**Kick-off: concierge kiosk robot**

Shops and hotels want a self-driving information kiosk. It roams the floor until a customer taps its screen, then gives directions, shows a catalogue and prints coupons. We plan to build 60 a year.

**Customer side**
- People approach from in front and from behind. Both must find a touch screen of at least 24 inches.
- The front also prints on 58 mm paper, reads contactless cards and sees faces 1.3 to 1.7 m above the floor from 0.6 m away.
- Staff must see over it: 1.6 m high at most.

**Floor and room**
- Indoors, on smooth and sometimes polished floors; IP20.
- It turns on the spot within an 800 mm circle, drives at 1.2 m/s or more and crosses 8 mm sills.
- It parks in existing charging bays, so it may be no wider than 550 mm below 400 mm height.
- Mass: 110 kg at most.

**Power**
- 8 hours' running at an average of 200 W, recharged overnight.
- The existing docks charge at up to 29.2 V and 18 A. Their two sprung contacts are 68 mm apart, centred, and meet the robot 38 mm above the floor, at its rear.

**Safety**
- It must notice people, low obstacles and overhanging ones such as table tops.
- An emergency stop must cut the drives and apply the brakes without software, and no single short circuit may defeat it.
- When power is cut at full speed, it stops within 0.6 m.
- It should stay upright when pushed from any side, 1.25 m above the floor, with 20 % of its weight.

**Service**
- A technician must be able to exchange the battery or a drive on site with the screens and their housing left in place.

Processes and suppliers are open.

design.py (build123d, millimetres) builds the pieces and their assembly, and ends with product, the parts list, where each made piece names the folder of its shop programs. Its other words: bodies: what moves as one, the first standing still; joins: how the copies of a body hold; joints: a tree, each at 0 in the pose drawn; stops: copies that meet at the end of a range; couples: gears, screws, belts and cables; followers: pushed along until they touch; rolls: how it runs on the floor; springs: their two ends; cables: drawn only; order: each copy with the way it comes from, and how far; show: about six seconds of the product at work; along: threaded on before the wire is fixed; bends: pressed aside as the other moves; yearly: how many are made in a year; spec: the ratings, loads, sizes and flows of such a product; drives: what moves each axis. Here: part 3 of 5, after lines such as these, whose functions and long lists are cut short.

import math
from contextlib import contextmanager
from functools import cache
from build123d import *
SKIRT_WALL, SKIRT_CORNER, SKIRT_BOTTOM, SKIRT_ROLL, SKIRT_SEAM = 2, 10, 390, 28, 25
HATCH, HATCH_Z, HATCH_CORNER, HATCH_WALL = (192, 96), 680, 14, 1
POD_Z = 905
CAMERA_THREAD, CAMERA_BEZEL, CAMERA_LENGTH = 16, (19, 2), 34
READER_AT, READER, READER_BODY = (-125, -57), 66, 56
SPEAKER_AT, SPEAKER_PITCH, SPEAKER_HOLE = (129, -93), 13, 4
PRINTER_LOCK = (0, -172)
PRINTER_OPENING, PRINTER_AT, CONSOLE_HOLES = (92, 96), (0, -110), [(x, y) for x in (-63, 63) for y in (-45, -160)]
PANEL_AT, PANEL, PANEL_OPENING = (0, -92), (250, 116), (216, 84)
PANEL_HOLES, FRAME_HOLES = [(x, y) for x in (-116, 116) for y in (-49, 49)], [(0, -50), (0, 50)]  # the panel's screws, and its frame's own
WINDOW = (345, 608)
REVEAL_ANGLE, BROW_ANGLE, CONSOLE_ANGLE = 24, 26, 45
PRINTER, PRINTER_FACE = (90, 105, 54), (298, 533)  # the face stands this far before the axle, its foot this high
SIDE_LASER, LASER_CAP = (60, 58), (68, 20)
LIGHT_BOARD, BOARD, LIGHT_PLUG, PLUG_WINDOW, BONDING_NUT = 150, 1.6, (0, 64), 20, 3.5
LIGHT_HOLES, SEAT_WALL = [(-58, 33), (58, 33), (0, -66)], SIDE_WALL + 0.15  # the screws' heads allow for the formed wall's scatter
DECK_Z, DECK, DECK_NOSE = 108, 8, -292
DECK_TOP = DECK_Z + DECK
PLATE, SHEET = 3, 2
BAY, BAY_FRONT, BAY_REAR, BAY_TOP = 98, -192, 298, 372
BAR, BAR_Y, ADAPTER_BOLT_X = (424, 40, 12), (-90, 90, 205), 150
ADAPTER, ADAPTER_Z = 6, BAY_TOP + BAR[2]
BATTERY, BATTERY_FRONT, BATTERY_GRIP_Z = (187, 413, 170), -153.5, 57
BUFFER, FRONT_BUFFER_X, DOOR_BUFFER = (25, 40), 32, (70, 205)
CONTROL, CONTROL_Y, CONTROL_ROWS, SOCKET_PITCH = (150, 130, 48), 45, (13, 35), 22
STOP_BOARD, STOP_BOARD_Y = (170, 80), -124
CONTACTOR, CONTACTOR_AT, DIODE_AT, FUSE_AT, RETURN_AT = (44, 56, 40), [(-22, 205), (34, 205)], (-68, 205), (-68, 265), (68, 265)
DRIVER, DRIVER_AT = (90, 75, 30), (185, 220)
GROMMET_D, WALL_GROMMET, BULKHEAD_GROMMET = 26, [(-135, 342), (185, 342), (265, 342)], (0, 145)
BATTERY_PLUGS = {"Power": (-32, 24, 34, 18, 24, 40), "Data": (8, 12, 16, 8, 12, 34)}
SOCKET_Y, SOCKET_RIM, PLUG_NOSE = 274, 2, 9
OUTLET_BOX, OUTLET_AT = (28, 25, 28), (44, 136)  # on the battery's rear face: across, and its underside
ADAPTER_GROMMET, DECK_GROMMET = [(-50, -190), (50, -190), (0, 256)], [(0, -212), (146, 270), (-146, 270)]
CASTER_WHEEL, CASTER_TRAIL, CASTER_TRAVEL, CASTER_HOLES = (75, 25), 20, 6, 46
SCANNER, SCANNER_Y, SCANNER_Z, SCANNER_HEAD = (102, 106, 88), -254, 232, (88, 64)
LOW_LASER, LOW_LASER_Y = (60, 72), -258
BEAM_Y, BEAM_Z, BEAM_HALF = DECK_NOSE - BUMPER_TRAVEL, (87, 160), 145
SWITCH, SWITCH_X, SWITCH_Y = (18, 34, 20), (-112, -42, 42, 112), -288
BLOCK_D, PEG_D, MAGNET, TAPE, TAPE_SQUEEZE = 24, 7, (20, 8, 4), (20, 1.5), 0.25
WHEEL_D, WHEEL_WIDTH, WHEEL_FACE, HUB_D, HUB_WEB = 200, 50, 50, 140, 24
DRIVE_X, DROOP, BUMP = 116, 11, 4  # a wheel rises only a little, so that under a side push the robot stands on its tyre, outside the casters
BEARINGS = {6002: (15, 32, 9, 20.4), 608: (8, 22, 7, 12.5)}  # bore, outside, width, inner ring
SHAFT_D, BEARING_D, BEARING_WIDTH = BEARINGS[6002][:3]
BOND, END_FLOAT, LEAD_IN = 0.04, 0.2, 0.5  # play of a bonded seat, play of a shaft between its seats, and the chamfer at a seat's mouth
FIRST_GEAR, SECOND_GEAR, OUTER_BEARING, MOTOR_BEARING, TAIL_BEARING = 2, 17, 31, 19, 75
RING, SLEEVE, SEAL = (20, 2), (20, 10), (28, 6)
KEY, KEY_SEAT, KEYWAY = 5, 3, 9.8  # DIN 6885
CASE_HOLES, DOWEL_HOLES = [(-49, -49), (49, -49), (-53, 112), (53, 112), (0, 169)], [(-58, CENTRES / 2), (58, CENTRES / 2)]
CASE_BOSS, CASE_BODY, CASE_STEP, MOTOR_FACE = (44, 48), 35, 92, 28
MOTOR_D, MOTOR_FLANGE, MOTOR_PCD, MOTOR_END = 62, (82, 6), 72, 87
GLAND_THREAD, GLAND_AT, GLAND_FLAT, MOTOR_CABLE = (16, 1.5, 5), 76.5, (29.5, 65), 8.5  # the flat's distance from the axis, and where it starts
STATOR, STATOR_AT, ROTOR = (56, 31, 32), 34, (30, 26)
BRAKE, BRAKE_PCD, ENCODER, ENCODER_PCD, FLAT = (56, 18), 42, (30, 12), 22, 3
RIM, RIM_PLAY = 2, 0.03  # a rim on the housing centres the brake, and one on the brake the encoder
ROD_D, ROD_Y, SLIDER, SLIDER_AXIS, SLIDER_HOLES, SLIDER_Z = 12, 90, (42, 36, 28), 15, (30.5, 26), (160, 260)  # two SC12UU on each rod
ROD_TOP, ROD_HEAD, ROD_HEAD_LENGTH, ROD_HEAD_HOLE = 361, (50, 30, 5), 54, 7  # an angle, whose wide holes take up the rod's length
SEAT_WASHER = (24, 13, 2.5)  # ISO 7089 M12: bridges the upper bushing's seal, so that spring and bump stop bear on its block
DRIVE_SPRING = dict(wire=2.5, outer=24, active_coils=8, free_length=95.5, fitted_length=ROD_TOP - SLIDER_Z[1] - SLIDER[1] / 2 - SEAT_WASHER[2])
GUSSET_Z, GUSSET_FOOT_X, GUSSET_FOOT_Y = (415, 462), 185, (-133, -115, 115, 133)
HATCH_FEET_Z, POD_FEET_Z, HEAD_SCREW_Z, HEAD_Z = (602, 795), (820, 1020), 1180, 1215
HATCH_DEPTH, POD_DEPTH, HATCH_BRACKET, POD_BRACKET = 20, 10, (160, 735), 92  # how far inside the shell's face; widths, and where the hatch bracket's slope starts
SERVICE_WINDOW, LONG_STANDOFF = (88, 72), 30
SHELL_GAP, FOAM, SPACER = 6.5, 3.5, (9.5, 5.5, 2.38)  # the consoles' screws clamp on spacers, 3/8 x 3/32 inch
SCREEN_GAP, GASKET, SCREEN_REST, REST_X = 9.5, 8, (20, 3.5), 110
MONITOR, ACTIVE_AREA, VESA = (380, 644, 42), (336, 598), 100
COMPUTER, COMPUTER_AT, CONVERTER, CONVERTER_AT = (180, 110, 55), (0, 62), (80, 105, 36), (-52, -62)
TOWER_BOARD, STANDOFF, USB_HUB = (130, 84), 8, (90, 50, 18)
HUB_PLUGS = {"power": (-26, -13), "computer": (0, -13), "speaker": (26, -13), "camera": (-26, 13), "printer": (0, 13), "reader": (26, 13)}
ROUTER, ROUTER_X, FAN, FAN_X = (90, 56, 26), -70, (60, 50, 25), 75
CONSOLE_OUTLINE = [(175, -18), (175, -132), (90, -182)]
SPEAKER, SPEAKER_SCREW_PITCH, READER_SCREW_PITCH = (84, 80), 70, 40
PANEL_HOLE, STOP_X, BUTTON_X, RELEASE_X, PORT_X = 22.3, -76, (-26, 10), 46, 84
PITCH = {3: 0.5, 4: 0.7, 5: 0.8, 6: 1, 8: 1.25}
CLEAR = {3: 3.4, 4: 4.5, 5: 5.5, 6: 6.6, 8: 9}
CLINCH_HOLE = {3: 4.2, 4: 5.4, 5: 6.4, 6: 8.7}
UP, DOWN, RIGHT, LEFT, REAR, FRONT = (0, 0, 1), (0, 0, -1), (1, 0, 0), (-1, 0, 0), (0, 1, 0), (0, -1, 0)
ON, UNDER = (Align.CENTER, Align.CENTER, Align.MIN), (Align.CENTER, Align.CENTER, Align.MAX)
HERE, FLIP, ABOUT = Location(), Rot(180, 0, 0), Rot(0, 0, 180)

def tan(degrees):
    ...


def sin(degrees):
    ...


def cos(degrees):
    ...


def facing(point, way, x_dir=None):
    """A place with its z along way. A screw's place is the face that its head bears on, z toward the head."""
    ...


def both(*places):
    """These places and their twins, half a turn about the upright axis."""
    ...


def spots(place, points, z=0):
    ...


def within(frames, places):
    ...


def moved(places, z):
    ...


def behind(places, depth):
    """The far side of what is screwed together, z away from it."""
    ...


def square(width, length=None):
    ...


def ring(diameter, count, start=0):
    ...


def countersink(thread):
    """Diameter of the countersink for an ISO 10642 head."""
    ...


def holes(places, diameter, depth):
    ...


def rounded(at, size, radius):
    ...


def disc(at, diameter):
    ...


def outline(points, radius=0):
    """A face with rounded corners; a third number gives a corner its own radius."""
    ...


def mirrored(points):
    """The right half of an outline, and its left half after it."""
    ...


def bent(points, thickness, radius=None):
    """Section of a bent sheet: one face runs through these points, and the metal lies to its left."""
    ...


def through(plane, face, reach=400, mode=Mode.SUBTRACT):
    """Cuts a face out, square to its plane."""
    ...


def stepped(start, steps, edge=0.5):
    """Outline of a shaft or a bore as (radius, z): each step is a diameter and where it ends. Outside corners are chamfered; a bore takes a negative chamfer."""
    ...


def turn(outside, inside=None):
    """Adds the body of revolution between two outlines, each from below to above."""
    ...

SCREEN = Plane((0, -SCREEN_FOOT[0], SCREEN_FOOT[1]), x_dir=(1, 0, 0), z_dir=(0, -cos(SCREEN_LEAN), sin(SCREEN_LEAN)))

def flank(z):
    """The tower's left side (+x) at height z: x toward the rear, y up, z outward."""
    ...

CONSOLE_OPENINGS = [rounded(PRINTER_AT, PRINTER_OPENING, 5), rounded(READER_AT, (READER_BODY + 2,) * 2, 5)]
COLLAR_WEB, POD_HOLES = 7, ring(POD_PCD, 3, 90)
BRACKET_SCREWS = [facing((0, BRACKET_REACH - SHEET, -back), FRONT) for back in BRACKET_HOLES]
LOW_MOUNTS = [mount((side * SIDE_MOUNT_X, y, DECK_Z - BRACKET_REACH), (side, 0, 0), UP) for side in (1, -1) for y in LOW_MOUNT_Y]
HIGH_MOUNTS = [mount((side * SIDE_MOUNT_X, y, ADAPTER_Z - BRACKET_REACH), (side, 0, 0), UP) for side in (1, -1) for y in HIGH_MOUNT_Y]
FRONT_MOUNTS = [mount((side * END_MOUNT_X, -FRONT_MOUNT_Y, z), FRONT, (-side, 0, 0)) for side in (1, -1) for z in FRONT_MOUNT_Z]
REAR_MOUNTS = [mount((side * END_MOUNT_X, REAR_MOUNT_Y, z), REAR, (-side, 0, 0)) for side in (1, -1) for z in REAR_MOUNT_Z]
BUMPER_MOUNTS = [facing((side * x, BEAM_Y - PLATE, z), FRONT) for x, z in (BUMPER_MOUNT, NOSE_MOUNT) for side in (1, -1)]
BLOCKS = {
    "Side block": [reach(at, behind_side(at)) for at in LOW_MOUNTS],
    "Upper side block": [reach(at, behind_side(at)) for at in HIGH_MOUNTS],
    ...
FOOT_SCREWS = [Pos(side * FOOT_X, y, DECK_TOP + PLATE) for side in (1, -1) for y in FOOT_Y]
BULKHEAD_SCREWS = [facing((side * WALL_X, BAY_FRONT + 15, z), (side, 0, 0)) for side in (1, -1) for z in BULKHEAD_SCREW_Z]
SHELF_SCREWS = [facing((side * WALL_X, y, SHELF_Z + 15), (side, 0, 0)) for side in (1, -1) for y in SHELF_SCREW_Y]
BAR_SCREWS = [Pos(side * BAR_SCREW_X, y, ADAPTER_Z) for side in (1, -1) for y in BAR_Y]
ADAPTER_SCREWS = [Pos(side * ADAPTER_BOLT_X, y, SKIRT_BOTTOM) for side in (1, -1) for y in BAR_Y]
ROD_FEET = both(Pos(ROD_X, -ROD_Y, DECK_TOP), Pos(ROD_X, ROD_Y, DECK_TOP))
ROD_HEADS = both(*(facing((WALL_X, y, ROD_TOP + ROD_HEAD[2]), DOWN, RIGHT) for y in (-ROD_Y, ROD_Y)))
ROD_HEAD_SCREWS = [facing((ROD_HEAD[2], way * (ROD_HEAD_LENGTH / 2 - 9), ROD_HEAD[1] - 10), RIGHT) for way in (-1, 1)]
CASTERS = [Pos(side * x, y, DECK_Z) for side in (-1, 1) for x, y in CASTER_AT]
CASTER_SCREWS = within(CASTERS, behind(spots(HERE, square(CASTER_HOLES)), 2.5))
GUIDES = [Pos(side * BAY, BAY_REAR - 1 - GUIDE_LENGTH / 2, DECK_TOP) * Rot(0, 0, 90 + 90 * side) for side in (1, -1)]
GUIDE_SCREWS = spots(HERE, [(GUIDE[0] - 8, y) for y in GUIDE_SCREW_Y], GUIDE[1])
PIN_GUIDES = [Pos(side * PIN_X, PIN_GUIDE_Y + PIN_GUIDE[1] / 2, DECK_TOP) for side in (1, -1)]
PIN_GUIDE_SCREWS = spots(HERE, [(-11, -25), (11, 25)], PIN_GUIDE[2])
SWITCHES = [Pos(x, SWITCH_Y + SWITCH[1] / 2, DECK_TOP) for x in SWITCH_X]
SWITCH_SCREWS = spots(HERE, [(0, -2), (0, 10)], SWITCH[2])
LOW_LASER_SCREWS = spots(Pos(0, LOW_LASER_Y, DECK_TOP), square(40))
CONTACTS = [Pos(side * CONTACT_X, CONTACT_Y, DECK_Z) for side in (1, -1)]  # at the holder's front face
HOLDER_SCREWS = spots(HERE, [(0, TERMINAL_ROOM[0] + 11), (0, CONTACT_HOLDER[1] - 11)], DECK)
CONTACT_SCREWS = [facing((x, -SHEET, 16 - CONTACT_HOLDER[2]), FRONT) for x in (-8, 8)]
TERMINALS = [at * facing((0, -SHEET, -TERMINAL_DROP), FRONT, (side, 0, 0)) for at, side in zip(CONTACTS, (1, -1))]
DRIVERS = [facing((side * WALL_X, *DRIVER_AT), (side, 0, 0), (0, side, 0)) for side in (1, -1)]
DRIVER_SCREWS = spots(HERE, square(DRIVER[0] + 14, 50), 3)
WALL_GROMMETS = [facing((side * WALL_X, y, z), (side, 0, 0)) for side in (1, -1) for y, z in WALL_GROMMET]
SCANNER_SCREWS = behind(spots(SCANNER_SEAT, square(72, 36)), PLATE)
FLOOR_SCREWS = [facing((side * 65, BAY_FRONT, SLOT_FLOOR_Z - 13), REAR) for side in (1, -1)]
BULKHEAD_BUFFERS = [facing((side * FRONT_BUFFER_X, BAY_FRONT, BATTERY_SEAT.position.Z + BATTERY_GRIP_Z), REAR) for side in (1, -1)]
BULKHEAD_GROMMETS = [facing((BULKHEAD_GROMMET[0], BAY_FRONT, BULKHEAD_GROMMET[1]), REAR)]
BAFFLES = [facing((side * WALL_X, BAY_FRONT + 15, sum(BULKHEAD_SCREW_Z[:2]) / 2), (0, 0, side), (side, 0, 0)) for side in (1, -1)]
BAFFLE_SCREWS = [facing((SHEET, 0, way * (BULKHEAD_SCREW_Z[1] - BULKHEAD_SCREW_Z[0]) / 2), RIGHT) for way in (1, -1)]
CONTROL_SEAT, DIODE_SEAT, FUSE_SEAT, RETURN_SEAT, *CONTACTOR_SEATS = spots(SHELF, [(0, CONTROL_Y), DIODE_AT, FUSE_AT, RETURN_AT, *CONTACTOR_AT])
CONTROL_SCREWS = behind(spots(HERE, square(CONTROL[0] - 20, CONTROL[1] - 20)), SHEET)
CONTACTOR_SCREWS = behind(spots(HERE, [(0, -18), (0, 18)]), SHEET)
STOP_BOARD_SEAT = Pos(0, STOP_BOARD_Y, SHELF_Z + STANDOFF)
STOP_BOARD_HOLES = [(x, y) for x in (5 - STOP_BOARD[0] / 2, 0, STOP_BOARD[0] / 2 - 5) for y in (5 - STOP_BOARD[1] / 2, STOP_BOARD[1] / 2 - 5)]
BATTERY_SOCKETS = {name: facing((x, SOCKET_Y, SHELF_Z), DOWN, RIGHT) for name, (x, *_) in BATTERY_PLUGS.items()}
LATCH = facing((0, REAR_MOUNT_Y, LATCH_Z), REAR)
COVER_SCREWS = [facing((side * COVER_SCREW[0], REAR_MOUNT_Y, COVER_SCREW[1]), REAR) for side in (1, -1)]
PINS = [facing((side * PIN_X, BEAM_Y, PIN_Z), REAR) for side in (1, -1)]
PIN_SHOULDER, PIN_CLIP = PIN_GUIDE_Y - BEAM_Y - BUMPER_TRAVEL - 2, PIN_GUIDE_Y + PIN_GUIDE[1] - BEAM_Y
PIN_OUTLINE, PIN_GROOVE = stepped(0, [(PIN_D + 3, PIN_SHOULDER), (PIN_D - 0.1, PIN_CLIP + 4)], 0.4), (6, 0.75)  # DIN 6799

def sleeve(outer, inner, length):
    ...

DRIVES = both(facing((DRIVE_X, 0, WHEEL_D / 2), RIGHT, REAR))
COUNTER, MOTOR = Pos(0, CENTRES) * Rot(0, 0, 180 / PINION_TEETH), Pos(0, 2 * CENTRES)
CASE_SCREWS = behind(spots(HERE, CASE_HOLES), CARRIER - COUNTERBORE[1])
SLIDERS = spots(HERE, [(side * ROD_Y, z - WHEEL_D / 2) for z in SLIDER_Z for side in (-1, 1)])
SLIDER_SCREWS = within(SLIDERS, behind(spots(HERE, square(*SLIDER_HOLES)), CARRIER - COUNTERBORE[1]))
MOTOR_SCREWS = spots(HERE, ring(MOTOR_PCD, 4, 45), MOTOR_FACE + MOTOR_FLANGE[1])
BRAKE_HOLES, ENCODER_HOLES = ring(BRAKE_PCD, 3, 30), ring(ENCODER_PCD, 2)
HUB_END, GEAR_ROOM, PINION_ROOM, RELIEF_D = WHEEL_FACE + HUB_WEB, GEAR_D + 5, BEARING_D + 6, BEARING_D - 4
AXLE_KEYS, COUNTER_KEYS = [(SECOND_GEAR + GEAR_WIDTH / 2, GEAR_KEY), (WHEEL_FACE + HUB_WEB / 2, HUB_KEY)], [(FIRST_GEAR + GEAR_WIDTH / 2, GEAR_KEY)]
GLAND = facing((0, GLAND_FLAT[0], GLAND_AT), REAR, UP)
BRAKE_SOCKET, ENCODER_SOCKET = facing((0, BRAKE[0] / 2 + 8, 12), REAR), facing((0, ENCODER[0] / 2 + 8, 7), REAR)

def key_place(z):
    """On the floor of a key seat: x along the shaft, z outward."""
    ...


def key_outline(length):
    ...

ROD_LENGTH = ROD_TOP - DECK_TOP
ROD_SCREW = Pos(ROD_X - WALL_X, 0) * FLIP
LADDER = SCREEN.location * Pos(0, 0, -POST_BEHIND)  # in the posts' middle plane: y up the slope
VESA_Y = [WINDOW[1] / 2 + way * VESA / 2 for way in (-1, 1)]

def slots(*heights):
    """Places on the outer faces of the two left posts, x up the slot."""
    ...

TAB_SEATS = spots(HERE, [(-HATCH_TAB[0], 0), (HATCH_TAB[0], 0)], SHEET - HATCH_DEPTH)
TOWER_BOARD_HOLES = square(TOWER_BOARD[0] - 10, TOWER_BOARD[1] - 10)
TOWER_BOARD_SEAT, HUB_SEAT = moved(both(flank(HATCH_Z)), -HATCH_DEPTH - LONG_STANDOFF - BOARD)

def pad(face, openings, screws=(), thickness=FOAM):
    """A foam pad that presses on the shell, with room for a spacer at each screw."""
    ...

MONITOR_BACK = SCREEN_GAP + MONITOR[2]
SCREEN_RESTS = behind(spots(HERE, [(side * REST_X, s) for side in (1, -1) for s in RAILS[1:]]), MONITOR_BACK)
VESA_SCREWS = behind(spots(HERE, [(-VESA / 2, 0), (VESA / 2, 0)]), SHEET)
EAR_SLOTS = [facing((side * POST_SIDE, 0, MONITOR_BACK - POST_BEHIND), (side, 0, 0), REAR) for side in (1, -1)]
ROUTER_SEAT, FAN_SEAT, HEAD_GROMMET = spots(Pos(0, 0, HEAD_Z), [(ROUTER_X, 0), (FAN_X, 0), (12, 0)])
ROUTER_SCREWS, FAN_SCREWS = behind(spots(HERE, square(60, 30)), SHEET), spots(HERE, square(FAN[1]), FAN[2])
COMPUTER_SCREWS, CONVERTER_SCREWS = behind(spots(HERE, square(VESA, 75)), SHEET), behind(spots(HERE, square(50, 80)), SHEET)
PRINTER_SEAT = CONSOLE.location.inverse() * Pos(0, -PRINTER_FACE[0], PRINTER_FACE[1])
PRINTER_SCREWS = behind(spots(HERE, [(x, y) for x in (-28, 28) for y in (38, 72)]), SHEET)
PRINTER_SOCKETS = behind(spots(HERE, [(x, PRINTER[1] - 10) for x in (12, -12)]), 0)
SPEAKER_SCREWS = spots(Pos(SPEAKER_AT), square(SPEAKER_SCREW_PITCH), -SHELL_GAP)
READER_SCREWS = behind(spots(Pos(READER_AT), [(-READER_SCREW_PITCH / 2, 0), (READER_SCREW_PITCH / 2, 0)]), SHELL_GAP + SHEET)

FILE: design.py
def make_console_plate():
    """Behind the console; a tongue is folded out of its opening for the printer to stand on."""
    level = Vector(cos(CONSOLE_ANGLE), -sin(CONSOLE_ANGLE))
    fold = Vector(PRINTER_SEAT.position.Y + (PRINTER_SEAT.position.Z + SHELL_GAP) / tan(CONSOLE_ANGLE), -SHELL_GAP)
    with BuildPart() as plate:
        extrude(Pos(0, 0, -SHELL_GAP) * outline(mirrored(CONSOLE_OUTLINE), 8), amount=SHEET, dir=DOWN)
        through(Plane.XY, rounded((0, fold.X + 41), (PRINTER_OPENING[0], 92), 2))
        extrude(Plane.YZ * bent([fold + level * 68, fold, fold - Vector(10, 0)], SHEET), amount=40, both=True)
        holes(within([PRINTER_SEAT], PRINTER_SCREWS) + SPEAKER_SCREWS + READER_SCREWS, CLEAR[3], SHEET)
        holes(spots(HERE, CONSOLE_HOLES), CLINCH_HOLE[4], 9)
        holes([Pos(PRINTER_LOCK)], CLINCH_HOLE[5], 9)
        holes([Pos(SPEAKER_AT)], SPEAKER[1], 9)
        holes([Pos(READER_AT)], 16, 9)
    return plate.part


def make_console_pad():
    openings = [*CONSOLE_OPENINGS, rounded(SPEAKER_AT, (SPEAKER[0],) * 2, 4)]
    return pad(outline(mirrored(CONSOLE_OUTLINE), 8), openings, [*CONSOLE_HOLES, PRINTER_LOCK])


def make_operator_panel():
    with BuildPart() as panel:
        extrude(rounded((0, 0), PANEL, 10), amount=SHEET)
        holes(spots(HERE, PANEL_HOLES, SHEET), CLEAR[4], SHEET)
        holes(spots(HERE, [(x, 0) for x in (STOP_X, *BUTTON_X, RELEASE_X, PORT_X)], SHEET), PANEL_HOLE, SHEET)
    return panel.part


def make_panel_frame():
    with BuildPart() as frame:
        extrude(rounded((0, 0), PANEL, 10) - rounded((0, 0), PANEL_OPENING, 5), amount=SHEET, dir=DOWN)
        holes(spots(HERE, PANEL_HOLES + FRAME_HOLES), CLINCH_HOLE[4], SHEET)
    return frame.part


def make_panel_pad():
    return pad(rounded((0, 0), PANEL, 10), [rounded((0, 0), PANEL_OPENING, 5)], PANEL_HOLES + FRAME_HOLES)


# ==== Circuit boards, bare


def board(face, mounting):
    with BuildPart() as laminate:
        extrude(face, amount=BOARD)
        holes(spots(HERE, mounting, BOARD), 3.2, BOARD)
    return laminate.part


@cache
def make_light_board():
    return board(disc((0, 0), LIGHT_BOARD), LIGHT_HOLES)


def make_stop_board():
    return board(rounded((0, 0), STOP_BOARD, 3), STOP_BOARD_HOLES)


def make_tower_board():
    return board(rounded((0, 0), TOWER_BOARD, 3), TOWER_BOARD_HOLES)


# ==== Bought parts

HEADS = {
    "Cap": ("ISO4762", {3: (5.5, 3), 4: (7, 4), 5: (8.5, 5), 6: (10, 6), 8: (13, 8)}),
    "Button": ("ISO7380", {3: (5.7, 1.65), 4: (7.6, 2.2), 5: (9.5, 2.75), 6: (10.5, 3.3), 8: (14, 4.4)}),
    "Countersunk": ("ISO10642", {d: (countersink(d), 0.62 * d) for d in PITCH}),
}
CLINCH_BODY = {3: (6.3, 1.5), 4: (7.9, 2), 5: (8.7, 2), 6: (11, 4)}
LOCK_NUTS, WASHER_M3 = {3: (5.5, 2.4, 4), 4: (7, 3.2, 5)}, (7, 3.2, 0.5)  # across flats, hexagon, height; outside, bore, thickness
BUFFER_THREAD, SCANNER_THREAD = 8, 10
PIN_E_CLIP, LOCK_CLIP = (12, PIN_GROOVE[0], 0.7), (7, 3.2, 0.6)  # outside, groove, thickness
LUG_BARREL = facing((17, 0, 3.2), RIGHT)


def rod(at, diameter, length):
    with Locations(at):
        Cylinder(diameter / 2, length, align=ON)


def case(size, radius=3, at=(0, 0, 0)):
    extrude(Pos(at) * rounded((0, 0), size[:2], radius), amount=size[2])


def sockets(places, diameter=12, length=8):
    for at in places:
        rod(at * Pos(0, 0, -length), diameter, length)


@cache
def make_screw(kind, d, length):
    head, height = HEADS[kind][1][d]
    tip = [(0.4 * d, -length), (d / 2, 0.1 * d - length)]
    tops = {
        "Cap": [(d / 2, 0), (head / 2, 0), (head / 2, 0.9 * height), (0.45 * head, height)],
        "Button": [(d / 2, 0), (head / 2, 0), (head / 2, 0.15 * height), (0.42 * head, 0.6 * height), (0.3 * head, height)],
        "Countersunk": [(d / 2, -height), (head / 2, 0)],
    }
    with BuildPart() as screw:
        turn(tip + tops[kind])
        with BuildSketch(Plane.XY.offset(tops[kind][-1][1])):
            RegularPolygon((0.4 if kind == "Cap" else 0.3) * d, 6, major_radius=False)
        extrude(amount=-0.55 * height, mode=Mode.SUBTRACT)
    return screw.part


@cache
def make_bonding_nut():
    with BuildPart() as nut:
        turn(stepped(0, [(7, BONDING_NUT - 1), (TAPE[0], BONDING_NUT)], 0.2), [(1.5, 0), (1.5, BONDING_NUT)])
    return nut.part


@cache
def make_keyed_screw(d, length, head, grooved=False):
    """It turns only with its triangular key. A grooved one is captive behind an E-clip."""
    groove = [(r, -HATCH_WALL - drop) for r, drop in ((d / 2, 0.75), (LOCK_CLIP[1] / 2, 0.75), (LOCK_CLIP[1] / 2, 0.1), (d / 2, 0.1))] if grooved else []
    with BuildPart() as screw:
        turn([(0.4 * d, -length), (d / 2, 0.1 * d - length), *groove, (d / 2, 0), (head / 2, 0), (head / 2, 2.5), (head / 2 - 1, 3.5)])
        with BuildSketch(Plane.XY.offset(1.5)):
            Circle(head / 3)
            RegularPolygon(head / 4, 3, mode=Mode.SUBTRACT)
        extrude(amount=2, mode=Mode.SUBTRACT)
    return screw.part


@cache
def make_stud():
    with BuildPart() as stud:
        turn([(2, 0), (2, 11.5), (1.6, 12)])
    return stud.part


@cache
def make_lock_nut(d):
    flats, body, height = LOCK_NUTS[d]
    with BuildPart() as nut:
        with BuildSketch():
            RegularPolygon(flats / 2, 6, major_radius=False)
        extrude(amount=body)
        turn([(0.47 * flats, body), (0.4 * flats, height)])
        holes([FLIP], d, height)
    return nut.part


@cache
def make_ring_lug():
    with BuildPart() as lug:
        with BuildSketch():
            Circle(5)
            Rectangle(9, 5, align=(Align.MIN, Align.CENTER))
            Circle(2.65, mode=Mode.SUBTRACT)
        extrude(amount=1)
        rod(LUG_BARREL * Pos(0, 0, -10), 6, 10)
    return lug.part


@cache
def make_clinch_nut(d):
    with BuildPart() as nut:
        turn([(CLINCH_HOLE[d] / 2, -0.9), (CLINCH_HOLE[d] / 2, 0), (CLINCH_BODY[d][0] / 2, 0), (CLINCH_BODY[d][0] / 2, CLINCH_BODY[d][1])], [(d / 2, -0.9), (d / 2, CLINCH_BODY[d][1])])
    return nut.part


@cache
def make_ring_nut(d):
    with BuildPart() as nut:
        with BuildSketch():
            RegularPolygon(d / 2 + 2.5, 6, major_radius=False)
            Circle(d / 2, mode=Mode.SUBTRACT)
        extrude(amount=4)
    return nut.part


@cache
def make_slot_nut():
    with BuildPart() as nut:
        with Locations((0, 0, -0.6)):
            Box(16, 7.8, 2, align=UNDER)
        with Locations((0, 0, -2.2)):
            Box(16, 14, 3.5, align=UNDER)
        holes([HERE], 6, 6)
    return nut.part


@cache
def make_e_clip(outside, groove, thickness):
    with BuildPart() as clip:
        with BuildSketch():
            Circle(outside / 2)
            Circle(groove / 2, mode=Mode.SUBTRACT)
            Rectangle(outside, 0.88 * groove, align=(Align.MIN, Align.CENTER), mode=Mode.SUBTRACT)
        extrude(amount=thickness)
    return clip.part


@cache
def make_plug(diameter, length):
    with BuildPart() as part:
        turn(stepped(0, [(diameter, length)], 0.2))
    return part.part


@cache
def make_ring(outer, inner, length):
    return sleeve(outer, inner, length)


def make_inner_ring(size):
    bore, _, width, land = BEARINGS[size]
    return make_ring(land, bore, width)


def make_outer_ring(size):
    _, outside, width, land = BEARINGS[size]
    return make_ring(outside, land + 0.6, width)


@cache
def make_grommet(sheet):
    """Its groove is as wide as the sheet is thick."""
    r = GROMMET_D / 2
    with BuildPart() as grommet:
        turn([(r - 0.5, -sheet - 2), (r + 0.8, -sheet - 0.6), (r + 0.8, -sheet), (r, -sheet), (r, 0), (r + 1.5, 0), (r + 1.5, 1.5)], stepped(-sheet - 2, [(GROMMET_D - 4, 1.5)], -0.5))
    return grommet.part


@cache
def make_cable_gland():
    thread, _, length = GLAND_THREAD
    with BuildPart() as gland:
        turn([(thread / 2, -length), (thread / 2, 0), (8.5, 0), (8.5, 16), (6.5, 20)])
        with BuildSketch():
            RegularPolygon(9, 6, major_radius=False)
        extrude(amount=3)
        holes([Pos(0, 0, 20)], MOTOR_CABLE + 0.1, 20 + length)
    return gland.part


@cache
def make_key(length):
    with BuildPart() as key:
        extrude(key_outline(length), amount=KEY)
    return key.part


@cache
def make_shaft_seal():
    with BuildPart() as seal:
        turn(stepped(0, [(SEAL[0], SEAL[1])], 0.3), [(SEAL[0] / 2 - 1.2, 0), (SEAL[0] / 2 - 1.2, 4.5), (11.4, 4.5), (11, 1), (10.4, 1), (SLEEVE[0] / 2 - 0.15, 2), (10.4, SEAL[1])])
    return seal.part


@cache
def make_tyre():
    with BuildPart() as tyre:
        with BuildSketch(Plane.XZ) as section:
            with Locations((WHEEL_D / 2, 0)):
                Rectangle((WHEEL_D - HUB_D - 2 * BOND) / 2, WHEEL_WIDTH, align=(Align.MAX, Align.MIN))
            fillet(section.vertices().group_by(Axis.X)[-1], 10)
        revolve()
    return tyre.part


@cache
def make_stator():
    """Laminations between the end turns of its winding."""
    with BuildPart() as stator:
        turn(stepped(0, [(STATOR[0] - 7, 4), (STATOR[0], STATOR[2]), (STATOR[0] - 7, STATOR[2] + 2)]), stepped(0, [(STATOR[1] + 2, 4), (STATOR[1], STATOR[2] + 2)], -0.3))
    return stator.part


@cache
def make_brake_body():
    with BuildPart() as brake:
        outside = stepped(0, [(BRAKE[0], 3), (BRAKE[0] - 4, 6), (BRAKE[0], BRAKE[1]), (ENCODER[0] + 4, BRAKE[1] + RIM)])
        turn(outside, stepped(0, [(16.4, 10), (10, BRAKE[1]), (ENCODER[0] + RIM_PLAY, BRAKE[1] + RIM)], -0.3))
        sockets([BRAKE_SOCKET], 8, 9)
        holes(spots(HERE, BRAKE_HOLES, BRAKE[1]), CLEAR[3], BRAKE[1])
        holes(spots(HERE, ENCODER_HOLES, BRAKE[1]), 3, 6)
    return brake.part


@cache
def make_flat_hub(diameter, length):
    with BuildPart() as hub:
        with BuildSketch():
            Circle(diameter / 2)
            Circle((BEARINGS[608][0] + BOND) / 2, mode=Mode.SUBTRACT)
            with Locations((FLAT + BOND / 2, 0)):
                Rectangle(1.5, 6, align=(Align.MIN, Align.CENTER))
        extrude(amount=length)
    return hub.part


@cache
def make_encoder_case():
    with BuildPart() as encoder:
        turn(stepped(0, [ENCODER], 0.3))
        sockets([ENCODER_SOCKET], 8, 9)
        holes([FLIP], 14.4, ENCODER[1] - 1.5)
        holes(spots(HERE, ENCODER_HOLES, ENCODER[1]), CLEAR[3], ENCODER[1])
    return encoder.part


@cache
def make_slider():
    with BuildPart() as slider:
        Box(*SLIDER, align=ON)
        chamfer(slider.edges().filter_by(Axis.Y).group_by(Axis.Z)[-1], 4)
        holes([facing((0, SLIDER[1] / 2, SLIDER_AXIS), REAR)], ROD_D + 0.04, SLIDER[1])
        holes(behind(spots(HERE, square(*SLIDER_HOLES)), 0), 5, 12)
    return slider.part


# A caster's stem sinks into its head against a preloaded spring pack, which is left undrawn
CASTER_AXLE = Pos(0, CASTER_TRAIL, CASTER_WHEEL[0] / 2 - DECK_Z)
CASTER_HEAD, CASTER_STEM, CASTER_CROWN = (46, -20), (24, 36), (-31, -26.5)


@cache
def make_caster_plate():
    (head, foot), (stem, flange) = CASTER_HEAD, CASTER_STEM
    with BuildPart() as plate:
        case((60, 60, 2.5), 6, (0, 0, -2.5))
        top = foot + 6 + CASTER_TRAVEL
        turn(stepped(foot, [(head, -1)], 1), [(stem / 2 + 0.03, foot), (stem / 2 + 0.03, foot + 3), (flange / 2 + 0.03, foot + 3), (flange / 2 + 0.03, top), (0, top), (0, -1)])
        holes(spots(HERE, square(CASTER_HOLES)), CLEAR[6], 3)
    return plate.part

@cache
def make_caster_stem():
    (low, high), foot = CASTER_CROWN, CASTER_HEAD[1]
    with BuildPart() as stem:
        turn(stepped(low - 1, [(16, low - 0.1), (12, high), (CASTER_STEM[0], foot + 3), (CASTER_STEM[1], foot + 6)], 0.2))
    return stem.part


@cache
def make_caster_fork():
    half, (_, y, z), (low, high) = CASTER_WHEEL[1] / 2 + 0.5, CASTER_AXLE.position, CASTER_CROWN
    with BuildPart() as fork:
        turn(stepped(low, [(CASTER_HEAD[0], high)], 1), [(6.05, low), (6.05, high)])
        for x in (half, -half - 2.5):
            extrude(Plane.YZ.offset(x) * outline([(-15, low + 2), (y - 11, z - 11, 9), (y + 12, z - 11, 9), (y + 12, z + 20, 20), (15, low + 2)]), amount=2.5, dir=RIGHT)
        rod(facing((-half - 4.5, y, z), RIGHT), 10, 2 * half + 9)
    return fork.part


@cache
def make_caster_wheel():
    with BuildPart() as wheel:
        with BuildSketch(Plane.XZ) as section:
            with Locations((5.05, 0)):
                Rectangle(CASTER_WHEEL[0] / 2 - 5.05, CASTER_WHEEL[1], align=(Align.MIN, Align.CENTER))
            fillet(section.vertices().group_by(Axis.X)[-1], 8)
        revolve()
    return wheel.part


def make_battery():
    with BuildPart() as battery:
        case(BATTERY, 4, (0, BATTERY[1] / 2, 0))
        case(OUTLET_BOX, 2, (OUTLET_AT[0], BATTERY[1] + OUTLET_BOX[1] / 2 - 2, OUTLET_AT[1]))
        grip = outline([(-45, BATTERY[1]), (45, BATTERY[1]), (45, BATTERY[1] + 32, 10), (-45, BATTERY[1] + 32, 10)])
        extrude(Pos(0, 0, BATTERY_GRIP_Z) * (grip - rounded((0, BATTERY[1] + 7), (70, 30), 4)), amount=7, both=True)
    return battery.part


def make_battery_socket(name):
    """Its mouth lies under the shelf; its terminals are in the narrower body above the ring nut."""
    _, thread, length, mouth, _, _ = BATTERY_PLUGS[name]
    with BuildPart() as socket:
        turn(stepped(-length, [(thread - 2, -PLUG_NOSE), (thread, 0), (thread + 4, SOCKET_RIM)]))
        holes([Pos(0, 0, SOCKET_RIM)], mouth, PLUG_NOSE + 1)
    return socket.part


def make_battery_plug(name):
    """Its locking sleeve screws into the socket, and is drawn as one with its body"""
    *_, mouth, diameter, length = BATTERY_PLUGS[name]
    with BuildPart() as plug:
        turn(stepped(-PLUG_NOSE, [(mouth, 0), (diameter, 14), (diameter - 3, length)]))
    return plug.part


@cache
def make_battery_buffer():
    with BuildPart() as buffer:
        turn(stepped(0, [BUFFER], 1.5))
        holes([FLIP], 6, BUFFER_THREAD)
    return buffer.part


def housed(size, screws, thread, plugs=(), fins=0):
    """A cased unit that is screwed on from below."""
    with BuildPart() as unit:
        case(size)
        if fins:
            with Locations((0, 0, size[2])):
                with GridLocations((size[0] - 24) / (fins - 1), 0, fins, 1):
                    Box(5, size[1], 6, align=UNDER, mode=Mode.SUBTRACT)
        sockets(plugs)
        holes(screws, thread, 10)
    return unit.part


def along_face(y, z, *xs):
    return [facing((x, y, z), (0, y, 0)) for x in xs]


def control_socket(end, column, row):
    """End is -1 in front and 1 behind; the columns count from 0 at -x, the rows from 0 below."""
    return facing(((column - 2.5) * SOCKET_PITCH, end * (CONTROL[1] / 2 + 8), CONTROL_ROWS[row]), (0, end, 0))


def make_control_unit():
    return housed(CONTROL, CONTROL_SCREWS, 4, [control_socket(end, column, row) for end in (-1, 1) for column in range(6) for row in (0, 1)], 9)


FUSE, DIODE, RETURN_BLOCK = (30, 56, 24), (30, 56, 20), (24, 56, 16)
COIL_SOCKET = Pos(14, 0, CONTACTOR[2] + 8)


def power_studs(size):
    """The front and the rear terminal, each under its own boot."""
    return spots(HERE, [(0, -15), (0, 15)], size[2] + 8)


@cache
def make_contactor():
    return housed(CONTACTOR, CONTACTOR_SCREWS, 4, [*power_studs(CONTACTOR), COIL_SOCKET])


def make_studded(size):
    return housed(size, CONTACTOR_SCREWS, 4, power_studs(size))


def make_usb_hub():
    with BuildPart() as hub:
        case((*TOWER_BOARD, BOARD))
        case(USB_HUB, at=(0, 0, -USB_HUB[2]))
        sockets(spots(HERE, HUB_PLUGS.values(), BOARD + 4), 14, 4)
        holes(spots(HERE, TOWER_BOARD_HOLES, BOARD), CLEAR[3], BOARD)
    return hub.part


def make_computer():
    return housed(COMPUTER, COMPUTER_SCREWS, 4, along_face(COMPUTER[1] / 2 + 8, 30, *range(-72, 73, 16)), 11)


def make_converter():
    return housed(CONVERTER, CONVERTER_SCREWS, 4, along_face(-CONVERTER[1] / 2 - 8, 20, -20, 20), 6)


def make_router():
    with BuildPart() as router:
        add(housed(ROUTER, ROUTER_SCREWS, 4, [facing((ROUTER[0] / 2 + 8, y, 13), RIGHT) for y in (-10, 10)]))
        for x in (-30, 30):
            rod(Pos(x, 0, ROUTER[2]), 9, 100)
    return router.part


DRIVER_PLUGS = {name: (k - 1.5) * SOCKET_PITCH for k, name in enumerate(("motor", "encoder", "bus", "power"))}


@cache
def make_servo_driver():
    with BuildPart() as driver:
        case((DRIVER[0] + 24, DRIVER[1], 3))
        case(DRIVER)
        sockets([facing((x, DRIVER[1] / 2 + 8, 18), REAR) for x in DRIVER_PLUGS.values()])
        holes(DRIVER_SCREWS, CLEAR[4], 3)
    return driver.part


def make_safety_laser():
    """Hung head down; z is up from the foot of its case."""
    with BuildPart() as laser:
        case(SCANNER, 10, (0, BAY_FRONT - PLATE - SCANNER[1] / 2 - SCANNER_Y, 0))
        head, height = SCANNER_HEAD
        turn([(head / 2 - 2, -height), (head / 2, 2 - height), (head / 2, 12 - height), (head / 2 - 7, 13 - height), (head / 2, -8), (head / 2, 0)])
        sockets([Pos(0, 35, SCANNER[2] + 8)])
        holes([Pos(0, -SCANNER_Y, -SCANNER_Z) * at for at in SCANNER_SCREWS], 5, PLATE + SCANNER_THREAD)
    return laser.part


def make_low_laser():
    size, height = LOW_LASER
    with BuildPart() as laser:
        case((size, size, 30), 6, (0, 0, -30))
        turn([(size / 2 - 3, -height), (size / 2, 3 - height), (size / 2, 8 - height), (size / 2 - 7, 9 - height), (size / 2 - 2, -30)])
        sockets([facing((0, size / 2 + 4, -22), REAR)], length=4)
        holes(spots(HERE, square(40)), 4, 10)
    return laser.part


@cache
def make_side_laser():
    size, height = SIDE_LASER
    with BuildPart() as laser:
        turn([(size / 2, 0), (size / 2, 16), (size / 2 - 2, 17), (size / 2 - 4, 39), (size / 2, 40), (size / 2, height - 1), (size / 2 - 1, height)])
        rod(FLIP, 12, 12)
        holes(behind(spots(HERE, ring(40, 3, 90)), 0), 3, 7)
    return laser.part


SWITCH_AXIS = 12


@cache
def make_switch_case():
    with BuildPart() as switch:
        case(SWITCH, 1.5)
        holes([facing((0, -SWITCH[1] / 2, SWITCH_AXIS), FRONT)], 6.1, 11)
        holes(SWITCH_SCREWS, CLEAR[3], SWITCH[2])
    return switch.part


@cache
def make_switch_plunger():
    with BuildPart() as plunger:
        turn(stepped(0, [(6, SWITCH_Y - BEAM_Y + 6)], 1))
    return plunger.part


@cache
def make_barrel(bezel, height, thread, length):
    """A round sensor or socket that goes through a wall and takes a ring nut."""
    with BuildPart() as barrel:
        turn(stepped(-length, [(thread, 0), (bezel, height)], 0.5))
        holes([Pos(0, 0, height)], thread - 5, 1)
    return barrel.part


def make_camera():
    with BuildPart() as camera:
        add(make_barrel(*CAMERA_BEZEL, CAMERA_THREAD, CAMERA_LENGTH))
        turn([(4.5, 0), (4.5, 1), (2.5, 1.7), (0.5, 1.9)])
    return camera.part


def make_stop_button():
    with BuildPart() as button:
        turn([*stepped(-38, [(22, 0), (30, 8), (18, 16)]), (20, 16), (20, 24), (16, 28), (6, 30)])
    return button.part


@cache
def make_push_button():
    with BuildPart() as button:
        turn(stepped(-30, [(22, 0), (26, 2), (18, 4)]))
    return button.part


def make_release_switch():
    """It frees the brakes only while its key is held turned; the key is kept by the staff."""
    with BuildPart() as switch:
        turn(stepped(-38, [(22, 0), (27, 3), (15, 5)]))
        with Locations((0, 0, 5)):
            Box(2, 8, 12, align=UNDER, mode=Mode.SUBTRACT)
    return switch.part


MONITOR_HUMP, PANE_ROOM = (300, 520), 1.5


@cache
def make_monitor():
    with BuildPart() as monitor:
        case((*MONITOR[:2], 14), 4, (0, 0, -14))
        case((*MONITOR_HUMP, MONITOR[2] - 14), 10, (0, 0, -MONITOR[2]))
        Box(*(size + 2 * PANE_ROOM for size in ACTIVE_AREA), 1, align=UNDER, mode=Mode.SUBTRACT)
        sockets([facing((x, -MONITOR_HUMP[1] / 2 - 8, -30), FRONT) for x in (-30, 30)])
        holes(behind(spots(HERE, square(VESA)), MONITOR[2]), 4, 10)
    return monitor.part


@cache
def make_touch_panel():
    with BuildPart() as panel:
        Box(*ACTIVE_AREA, 1, align=UNDER)
    return panel.part


def make_fan():
    """It stirs the air under the dome's vents. Its rotor is drawn as one with its frame"""
    with BuildPart() as fan:
        case((FAN[0], FAN[0], FAN[2]), 4)
        holes([Pos(0, 0, FAN[2])], FAN[0] - 3, FAN[2])
        rod(HERE, 26, FAN[2] - 2)
        for k in range(7):
            with Locations(Rot(0, 0, 360 * k / 7) * Pos(FAN[0] / 3, 0, 12) * Rot(40, 0, 0)):
                Box(19, 14, 1)
        holes(FAN_SCREWS, CLEAR[4], FAN[2])
    return fan.part


def make_printer():
    width, depth, height = PRINTER
    with BuildPart() as printer:
        extrude(Plane.XZ * rounded((0, height / 2), (width, height), 2), amount=depth, dir=REAR)
        extrude(Plane.XZ * rounded((0, height / 2), (width - 12, height - 12), 2), amount=1.5, dir=REAR, mode=Mode.SUBTRACT)
        with Locations((0, 0, 0.62 * height)):
            Box(62, 24, 2.5, mode=Mode.SUBTRACT)
        holes(PRINTER_SOCKETS, 12, 2)
        holes(PRINTER_SCREWS, 3, 9)
    return printer.part


def make_card_reader():
    with BuildPart() as reader:
        case((READER, READER, 1.5), 6)
        case((READER_BODY, READER_BODY, SHELL_GAP), 5, (0, 0, -SHELL_GAP))
        sockets([Pos(0, 0, -SHELL_GAP - 8) * FLIP])
        holes([Pos(READER_AT).inverse() * at for at in READER_SCREWS], 3, 8)
    return reader.part


def make_speaker():
    with BuildPart() as speaker:
        case((SPEAKER[0], SPEAKER[0], 8), 10, (0, 0, -8))
        turn([(22, -34), (22, -22), (SPEAKER[1] / 2 - 2, -8)])
        with Locations((0, 0, -14)):
            Cone(10, SPEAKER[1] / 2 - 3, 14, align=ON, mode=Mode.SUBTRACT)
        holes(spots(HERE, square(SPEAKER_SCREW_PITCH)), 3, 8)
    return speaker.part


# ==== Where each copy goes, in the order of assembly

PLACES, BODIES, JOINS, ORDER, FASTENERS = {}, {"chassis": []}, [], [], {}
BENCHES = [ORDER]
STEEL = {}  # what each skin mount's magnet holds on to


def listed(vector):
    return [round(v, 4) + 0 for v in vector]


def place(piece, places, body="chassis", join=None, to=None):
    """Numbers new copies of a piece, and joins each to the one copy, or to its own of several."""
    first = len(PLACES.setdefault(piece, [])) + 1
    names = [f"{piece}-{k}" for k in range(first, first + len(places))]
    PLACES[piece] += places
    BODIES.setdefault(body, []).extend(names)
    if join:
        JOINS.extend([name, to[k % len(to)], join] for k, name in enumerate(names))
    return names


def step(names, way, travel=60):
    BENCHES[-1].append({"put": names, "from": listed(way), "travel": travel})


def put(piece, places, way=1, travel=60, **more):
    """Places copies and puts them in: from a direction, or from their own +z side (1) or -z side (-1)."""
    names, steps = place(piece, places, **more), {}
    for name, at in zip(names, places):
        steps.setdefault(tuple(listed(Plane(at).z_dir * way if way in (1, -1) else way)), []).append(name)
    for direction, together in steps.items():
        step(together, direction, travel)
    return names


@contextmanager
def bench(name, way, travel):
    """What is put in here is built aside, and then goes in as one."""
    BENCHES.append([])
    yield
    ORDER.append({"group": name, "steps": BENCHES.pop()})
    step([f"@{name}"], way, travel)


def screws(kind, d, length, places, body="chassis", travel=None):
    name = f"{kind} screw M{d}x{length}"
    FASTENERS[name] = {"bought": f"{HEADS[kind][0]} M{d}x{length}"}
    return put(name, places, travel=travel or length + 10, body=body)


def clinch(d, places, grip, sheet):
    """Presses nuts into the far side of a sheet, for screws at these places."""
    FASTENERS[f"Clinch nut M{d}"] = {"bought": f"CLINCH M{d}"}
    put(f"Clinch nut M{d}", behind(places, grip), travel=10, join="press", to=sheet)


def grommets(places, thickness, sheet):
    put(f"Grommet {thickness}", places, travel=20, join="snap", to=sheet)


def padded(piece, seat, points, sheet):
    """Sticks a foam pad on a plate behind a console, and a spacer at each of its screws."""
    put(piece, moved([seat], -SHELL_GAP), join="glue", to=sheet)
    put("Spacer", spots(seat, points, -SHELL_GAP), travel=10, join="glue", to=sheet)


def steel(mounts, names):
    STEEL.update((tuple(listed(at.position)), names[k % len(names)]) for k, at in enumerate(mounts))


def brackets(mounts, length=8, on_studs=False):
    steel(mounts, [put("Skin bracket", [at], -Plane(at).y_dir, 30)[0] for at in mounts])
    if on_studs:
        put("Lock nut M4", within(mounts, BRACKET_SCREWS), travel=15)
    else:
        screws("Button", 4, length, within(mounts, BRACKET_SCREWS))


def blocks(name, skin, side=0, body="chassis"):
    """Tapes a skin's blocks to it; side picks those on the left or the right."""
    chosen = [at for at, _, _ in BLOCKS[name] if at.position.X * side >= 0]
    _, length, slope = BLOCKS[name][0]
    tapes = put("Tape pad", [at * Pos(0, 0, length) * Rot(slope, 0, 0) for at in chosen], -1, 20, body=body, join="glue", to=skin)
    feet = put(name, chosen, -1, 30, body=body, join="glue", to=tapes)
    magnets = put("Ring magnet", chosen, -1, 20, body=body, join="glue", to=feet)
    JOINS.extend([magnet, STEEL[tuple(listed(at.position))], "magnet"] for magnet, at in zip(magnets, chosen))


def bearing(size, at, way, shaft, turning, standing):
    """Presses a ball bearing onto its shaft by its inner ring; the outer ring slides into its seat later."""
    inner = place(f"Bearing {size} inner ring", [at], turning, "press", shaft)
    step(inner + place(f"Bearing {size} outer ring", [at], standing), way, 100)


def drive_unit(side, number, at):
    out = Plane(at).z_dir
    unit, wheel, counter, motor = (f"{side} {body}" for body in ("drive", "wheel", "countershaft", "motor"))
    on = lambda frame, z=0: [at * frame * Pos(0, 0, z)]
    mine = lambda piece: [f"{piece}-{number}"]
    carrier = put("Carrier plate", [at], body=unit)
    put("Dowel", spots(at, DOWEL_HOLES, -8), body=unit, join="press", to=carrier)
    with bench(f"{side} shafts", out, 60):  # meshed on the bench, and lowered into the carrier as a pair
        with bench(f"{side} countershaft", out, 60):
            shaft = put("Countershaft", on(COUNTER), body=counter)
            put("Gear key", on(COUNTER * key_place(COUNTER_KEYS[0][0])), body=counter)
            put("Gear wheel", on(COUNTER, FIRST_GEAR), -1, body=counter)
            put("Spacer ring", on(COUNTER), -1, body=counter)
            bearing(6002, on(COUNTER, -BEARING_WIDTH)[0], -out, shaft, counter, unit)
            bearing(6002, on(COUNTER, OUTER_BEARING)[0], out, shaft, counter, unit)
        with bench(f"{side} axle", DOWN, 80):
            axle = put("Axle", [at], body=wheel)
            put("Gear key", on(key_place(AXLE_KEYS[0][0])), body=wheel)
            put("Gear wheel", on(HERE, SECOND_GEAR), body=wheel)
            put("Spacer ring", on(HERE, OUTER_BEARING - RING[1]), body=wheel)
            bearing(6002, on(HERE, -BEARING_WIDTH)[0], -out, axle, wheel, unit)
            bearing(6002, on(HERE, OUTER_BEARING)[0], out, axle, wheel, unit)
    housing = put("Gear case", [at], travel=90, body=unit)
    screws("Cap", 5, 20, within([at], CASE_SCREWS), unit)
    put("Shaft seal", on(HERE, CASE_BOSS[1] - SEAL[1]), body=unit, join="press", to=housing)
    put("Shaft sleeve", on(HERE, OUTER_BEARING + BEARING_WIDTH), body=wheel)
    with bench(f"{side} rotor", out, 60):
        shaft = put("Motor shaft", on(MOTOR), body=motor)
        bearing(6002, on(MOTOR, MOTOR_BEARING)[0], out, shaft, motor, unit)
        put("Shaft sleeve", on(MOTOR, MOTOR_BEARING + BEARING_WIDTH), travel=100, body=motor)
        put("Motor rotor", on(MOTOR, MOTOR_BEARING + BEARING_WIDTH + SLEEVE[1]), travel=100, body=motor, join="glue", to=shaft)
        bearing(608, on(MOTOR, TAIL_BEARING)[0], out, shaft, motor, unit)
    with bench(f"{side} stator", out, 100):
        put("Motor housing", on(MOTOR), body=unit)
        put("Motor stator", on(MOTOR, STATOR_AT), -1, body=unit, join="glue", to=mine("Motor housing"))
        put("Cable gland", on(MOTOR * GLAND), travel=20, body=unit)
    screws("Cap", 4, 12, within(on(MOTOR), MOTOR_SCREWS), unit)
    step(place("Brake", on(MOTOR, MOTOR_END), unit) + place("Brake hub", on(MOTOR, MOTOR_END + 0.5), motor, "glue", shaft), out)
    screws("Cap", 3, 25, spots(at * MOTOR, BRAKE_HOLES, MOTOR_END + BRAKE[1]), unit)
    step(place("Encoder", on(MOTOR, MOTOR_END + BRAKE[1]), unit) + place("Encoder wheel", on(MOTOR, MOTOR_END + BRAKE[1] + 1), motor, "glue", shaft), out)
    screws("Button", 3, 16, spots(at * MOTOR, ENCODER_HOLES, MOTOR_END + BRAKE[1] + ENCODER[1]), unit)
    put("Linear bushing", within([at], SLIDERS), body=unit)
    screws("Cap", 5, 16, within([at], SLIDER_SCREWS), unit)
    put("Hub key", on(key_place(AXLE_KEYS[1][0])), body=wheel)
    with bench(f"{side} wheel", out, 80):
        hub = put("Wheel hub", on(HERE, WHEEL_FACE), body=wheel)
        put("Tyre", on(HERE, WHEEL_FACE), body=wheel, join="glue", to=hub)
    put("Hub washer", on(HERE, HUB_END), body=wheel)
    put("Spring washer", on(HERE, HUB_END + 2), body=wheel)
    screws("Cap", 6, 16, on(HERE, HUB_END + 2.5), wheel)
    feet, heads = (places[2 * number - 2 : 2 * number] for places in (ROD_FEET, ROD_HEADS))
    tops = moved(feet, ROD_LENGTH - DRIVE_SPRING["fitted_length"])
    rods = put("Guide rod", feet, travel=280)
    stops = put("Droop stop", feet, -1, 30, join="glue", to=rods)
    put("Droop buffer", feet, -1, 30, join="press", to=stops)
    put("Washer M12", moved(tops, -SEAT_WASHER[2]), travel=100, body=unit)
    put("Bump stop", moved(tops, BUMP), travel=100, join="glue", to=rods)
    put("Drive spring", tops, travel=100)
    put("Rod head", heads, -1)
    screws("Countersunk", 6, 16, within(heads, [ROD_SCREW]))


def underside(deck):
    for k, at in enumerate(CASTERS, 1):
        head = place("Caster plate", [at]) + place("Caster stem", [at], f"caster stem {k}")
        step(head + place("Caster fork", [at], f"caster {k}") + place("Caster wheel", [at * CASTER_AXLE * Rot(0, 90, 0)], f"caster wheel {k}"), DOWN)
    screws("Button", 6, 10, CASTER_SCREWS)
    put("Low laser", [Pos(0, LOW_LASER_Y, DECK_Z)], -1)
    screws("Button", 4, 16, LOW_LASER_SCREWS)
    for name, at, terminal in zip(("minus", "plus"), CONTACTS, TERMINALS):
        with bench(f"{name} contact", DOWN, 80):
            put("Contact holder", [at])
            with bench(f"{name} contact's strip", (0, -cos(45), -sin(45)), 60):
                clinch(5, [terminal], SHEET, put("Charge contact", [at]))
                put("Ring lug", [terminal], travel=20)
                screws("Button", 5, 8, moved([terminal], 1))
            screws("Button", 4, 12, within([at], CONTACT_SCREWS))
    screws("Countersunk", 6, 20, within(CONTACTS, HOLDER_SCREWS))
    grommets(spots(Pos(0, 0, DECK_TOP), DECK_GROMMET), DECK, deck)
    brackets(LOW_MOUNTS)


def bumper_works():
    put("Pin guide", PIN_GUIDES)
    screws("Cap", 4, 25, within(PIN_GUIDES, PIN_GUIDE_SCREWS))
    for k, at in enumerate(SWITCHES, 1):
        step(place("Bumper switch", [at]) + place("Switch plunger", [facing((at.position.X, BEAM_Y, DECK_TOP + SWITCH_AXIS), REAR)], f"plunger {k}"), UP)
    screws("Cap", 3, 25, within(SWITCHES, SWITCH_SCREWS))
    with bench("bumper beam", FRONT, 110):
        beam = put("Bumper beam", [HERE], body="bumper")
        put("Bumper pin", PINS, body="bumper")
        screws("Button", 5, 10, behind(PINS, PLATE), "bumper")
        put("Bumper spring", PINS, travel=110)
    put("E-clip", [facing(at.position + Vector(0, PIN_CLIP, 0), REAR, DOWN) for at in PINS], UP, 30, body="bumper")
    steel(BUMPER_MOUNTS, beam)


def wall(piece, side):
    mine = lambda places: [at for at in places if at.position.X * side > 0]
    with bench(piece.lower(), (side, 0, 0), 80):
        sheet = put(piece, [HERE])
        clinch(6, mine(BAR_SCREWS), BAR[2] + PLATE, sheet)
        clinch(5, mine(within(ROD_HEADS, ROD_HEAD_SCREWS)), ROD_HEAD[2] + PLATE, sheet)
        clinch(4, mine(within(FRONT_MOUNTS, BRACKET_SCREWS)), SHEET + PLATE, sheet)
        put("Stud M4", moved(mine(within(REAR_MOUNTS, BRACKET_SCREWS)), -SHEET - PLATE), -1, 20, join="press", to=sheet)
        clinch(4, mine(within(DRIVERS, DRIVER_SCREWS)), 3 + PLATE, sheet)
        grommets(mine(WALL_GROMMETS), PLATE, sheet)
    screws("Button", 5, 10, mine(BULKHEAD_SCREWS)[2:])
    if side > 0:
        shelf()
    screws("Button", 4, 8, mine(SHELF_SCREWS))
    put("Slot baffle", mine(BAFFLES), (side, 0, 0))
    screws("Button", 5, 12, within(mine(BAFFLES), BAFFLE_SCREWS))


def behind_hatch(piece, seat, sheet):
    """Hangs a board or a flange on the ends of four standoffs, with its plugs toward the hatch."""
    put("Long standoff", behind(spots(seat, TOWER_BOARD_HOLES, BOARD + LONG_STANDOFF), 0), -1, 40, join="press", to=sheet)
    put(piece, [seat], -1)
    screws("Button", 3, 6, behind(spots(seat, TOWER_BOARD_HOLES), 0))


def screwed_on(piece, seat, places):
    put(piece, [seat])
    screws("Button", 4, 8, within([seat], places))


def battery_bay():
    with bench("bulkhead", FRONT, 60):
        sheet = put("Bulkhead", [HERE])
        clinch(5, BULKHEAD_SCREWS, 2 * PLATE, sheet)
        put("Battery buffer", BULKHEAD_BUFFERS)
        screws("Button", 6, 10, behind(BULKHEAD_BUFFERS, PLATE))
        with bench("slot floor", FRONT, 60):
            clinch(4, FLOOR_SCREWS, PLATE + SHEET, put("Slot floor", [HERE]))
        screws("Button", 4, 8, FLOOR_SCREWS)
        put("Safety laser", [Pos(0, SCANNER_Y, SCANNER_Z)], travel=140)
        screws("Button", 5, 10, SCANNER_SCREWS)
        grommets(BULKHEAD_GROMMETS, PLATE, sheet)
    wall("Left wall", 1)
    wall("Right wall", -1)


def shelf():
    with bench("shelf", LEFT, 120):
        sheet = put("Shelf", [HERE])
        clinch(4, SHELF_SCREWS, PLATE + SHEET, sheet)
        clinch(4, COVER_SCREWS, 2 * SHEET, sheet)
        clinch(6, [LATCH], 2 * SHEET, sheet)
        for name, at in BATTERY_SOCKETS.items():
            through_wall(f"{name} socket", [at], SHEET, BATTERY_PLUGS[name][1])
        put("Standoff", spots(STOP_BOARD_SEAT, STOP_BOARD_HOLES, -STANDOFF), -1, 20, join="press", to=sheet)
        put("Stop board", [STOP_BOARD_SEAT])
        screws("Button", 3, 6, spots(STOP_BOARD_SEAT, STOP_BOARD_HOLES, BOARD))
        screwed_on("Control unit", CONTROL_SEAT, CONTROL_SCREWS)
        for piece, seat in (*(("Contactor", at) for at in CONTACTOR_SEATS), ("Charge diode", DIODE_SEAT), ("Main fuse", FUSE_SEAT), ("Return block", RETURN_SEAT)):
            screwed_on(piece, seat, CONTACTOR_SCREWS)


def base():
    deck = put("Main deck", [HERE])
    underside(deck)
    put("Battery guide", GUIDES)
    screws("Countersunk", 3, 10, within(GUIDES, GUIDE_SCREWS))
    bumper_works()
    with bench("battery bay", UP, 200):
        battery_bay()
    screws("Button", 5, 10, FOOT_SCREWS)
    put("Load bar", [Pos(0, y, ADAPTER_Z) for y in BAR_Y])
    screws("Countersunk", 6, 20, BAR_SCREWS)
    with bench("adapter plate", UP, 80):
        grommets(spots(Pos(0, 0, SKIRT_BOTTOM), ADAPTER_GROMMET), ADAPTER, put("Adapter plate", [HERE]))
        brackets(HIGH_MOUNTS, length=6)
    screws("Cap", 8, 16, ADAPTER_SCREWS)
    for number, (side, at) in enumerate(zip(("left", "right"), DRIVES), 1):
        with bench(f"{side} drive", Plane(at).z_dir, 140):
            drive_unit(side, number, at)
    screws("Cap", 6, 20, behind(ROD_FEET, DECK))
    put("Washer M5", within(ROD_HEADS, ROD_HEAD_SCREWS), travel=15)
    screws("Button", 5, 12, moved(within(ROD_HEADS, ROD_HEAD_SCREWS), 1))
    put("Servo driver", DRIVERS)
    screws("Button", 4, 8, within(DRIVERS, DRIVER_SCREWS))
    brackets(FRONT_MOUNTS)
    brackets(REAR_MOUNTS, on_studs=True)


def frame():
    heights = [*GUSSET_Z, *HATCH_FEET_Z, *POD_FEET_Z, HEAD_SCREW_Z, *((LADDER * Pos(0, s)).position.Z for s in VESA_Y)]
    gussets = both(HERE)
    with bench("front ladder", FRONT, 60):
        ladder(HERE, heights)
    put("Foot gusset", gussets[:1], RIGHT)
    screws("Button", 6, 10, moved(slots(*GUSSET_Z)[::2], PLATE))
    with bench("rear ladder", REAR, 200):
        ladder(ABOUT, heights)
    screws("Button", 6, 10, moved(slots(*GUSSET_Z)[1::2], PLATE))
    put("Foot gusset", gussets[1:], LEFT)
    screws("Button", 6, 10, within([ABOUT], moved(slots(*GUSSET_Z), PLATE)))
    with bench("head bracket", UP, 100):
        sheet = put("Head bracket", [HERE])
        clinch(4, spots(FAN_SEAT, square(FAN[1])), SHEET, sheet)
        grommets([HEAD_GROMMET], SHEET, sheet)
        screwed_on("Router", ROUTER_SEAT, ROUTER_SCREWS)
        put("Fan", [FAN_SEAT])
        screws("Button", 4, 30, within([FAN_SEAT], FAN_SCREWS))
    screws("Button", 6, 10, both(*moved(slots(HEAD_SCREW_Z), SHEET)))
    for side, turned, unit, seat in zip(("left", "right"), both(HERE), ("Tower board", "USB hub"), (TOWER_BOARD_SEAT, HUB_SEAT)):
        hatch, laser = (turned * flank(z).location for z in (HATCH_Z, POD_Z))
        with bench(f"{side} hatch bracket", Plane(turned).x_dir, 80):
            sheet = put("Hatch bracket", [turned])
            clinch(5, within([hatch], TAB_SEATS), 2 * SHEET, sheet)
            behind_hatch(unit, seat, sheet)
        with bench(f"{side} laser bracket", Plane(turned).x_dir, 80):
            clinch(3, spots(laser, POD_HOLES), POD_DEPTH + SHEET, put("Laser bracket", [turned]))
    screws("Button", 6, 10, both(*moved(slots(*HATCH_FEET_Z, *POD_FEET_Z), SHEET)))


def screens():
    for end, screen in zip(("front", "rear"), both(SCREEN)):
        face, backs = screen * Pos(0, WINDOW[1] / 2, -SCREEN_GAP), spots(screen, [(0, s) for s in VESA_Y], -MONITOR_BACK)
        with bench(f"{end} screen", Plane(screen).z_dir, 100):
            monitor = place("Monitor", [face])
            step(monitor + place("Touch panel", [face]), UP)
            put("Screen gasket", [face], join="glue", to=monitor)
            put("Screen rest", within([screen], SCREEN_RESTS), travel=10, join="glue", to=monitor)
            put("Display bracket", backs, -1)
            screws("Button", 4, 10, within(backs, VESA_SCREWS))
        screws("Button", 6, 10, within(backs, moved(EAR_SLOTS, SHEET)))
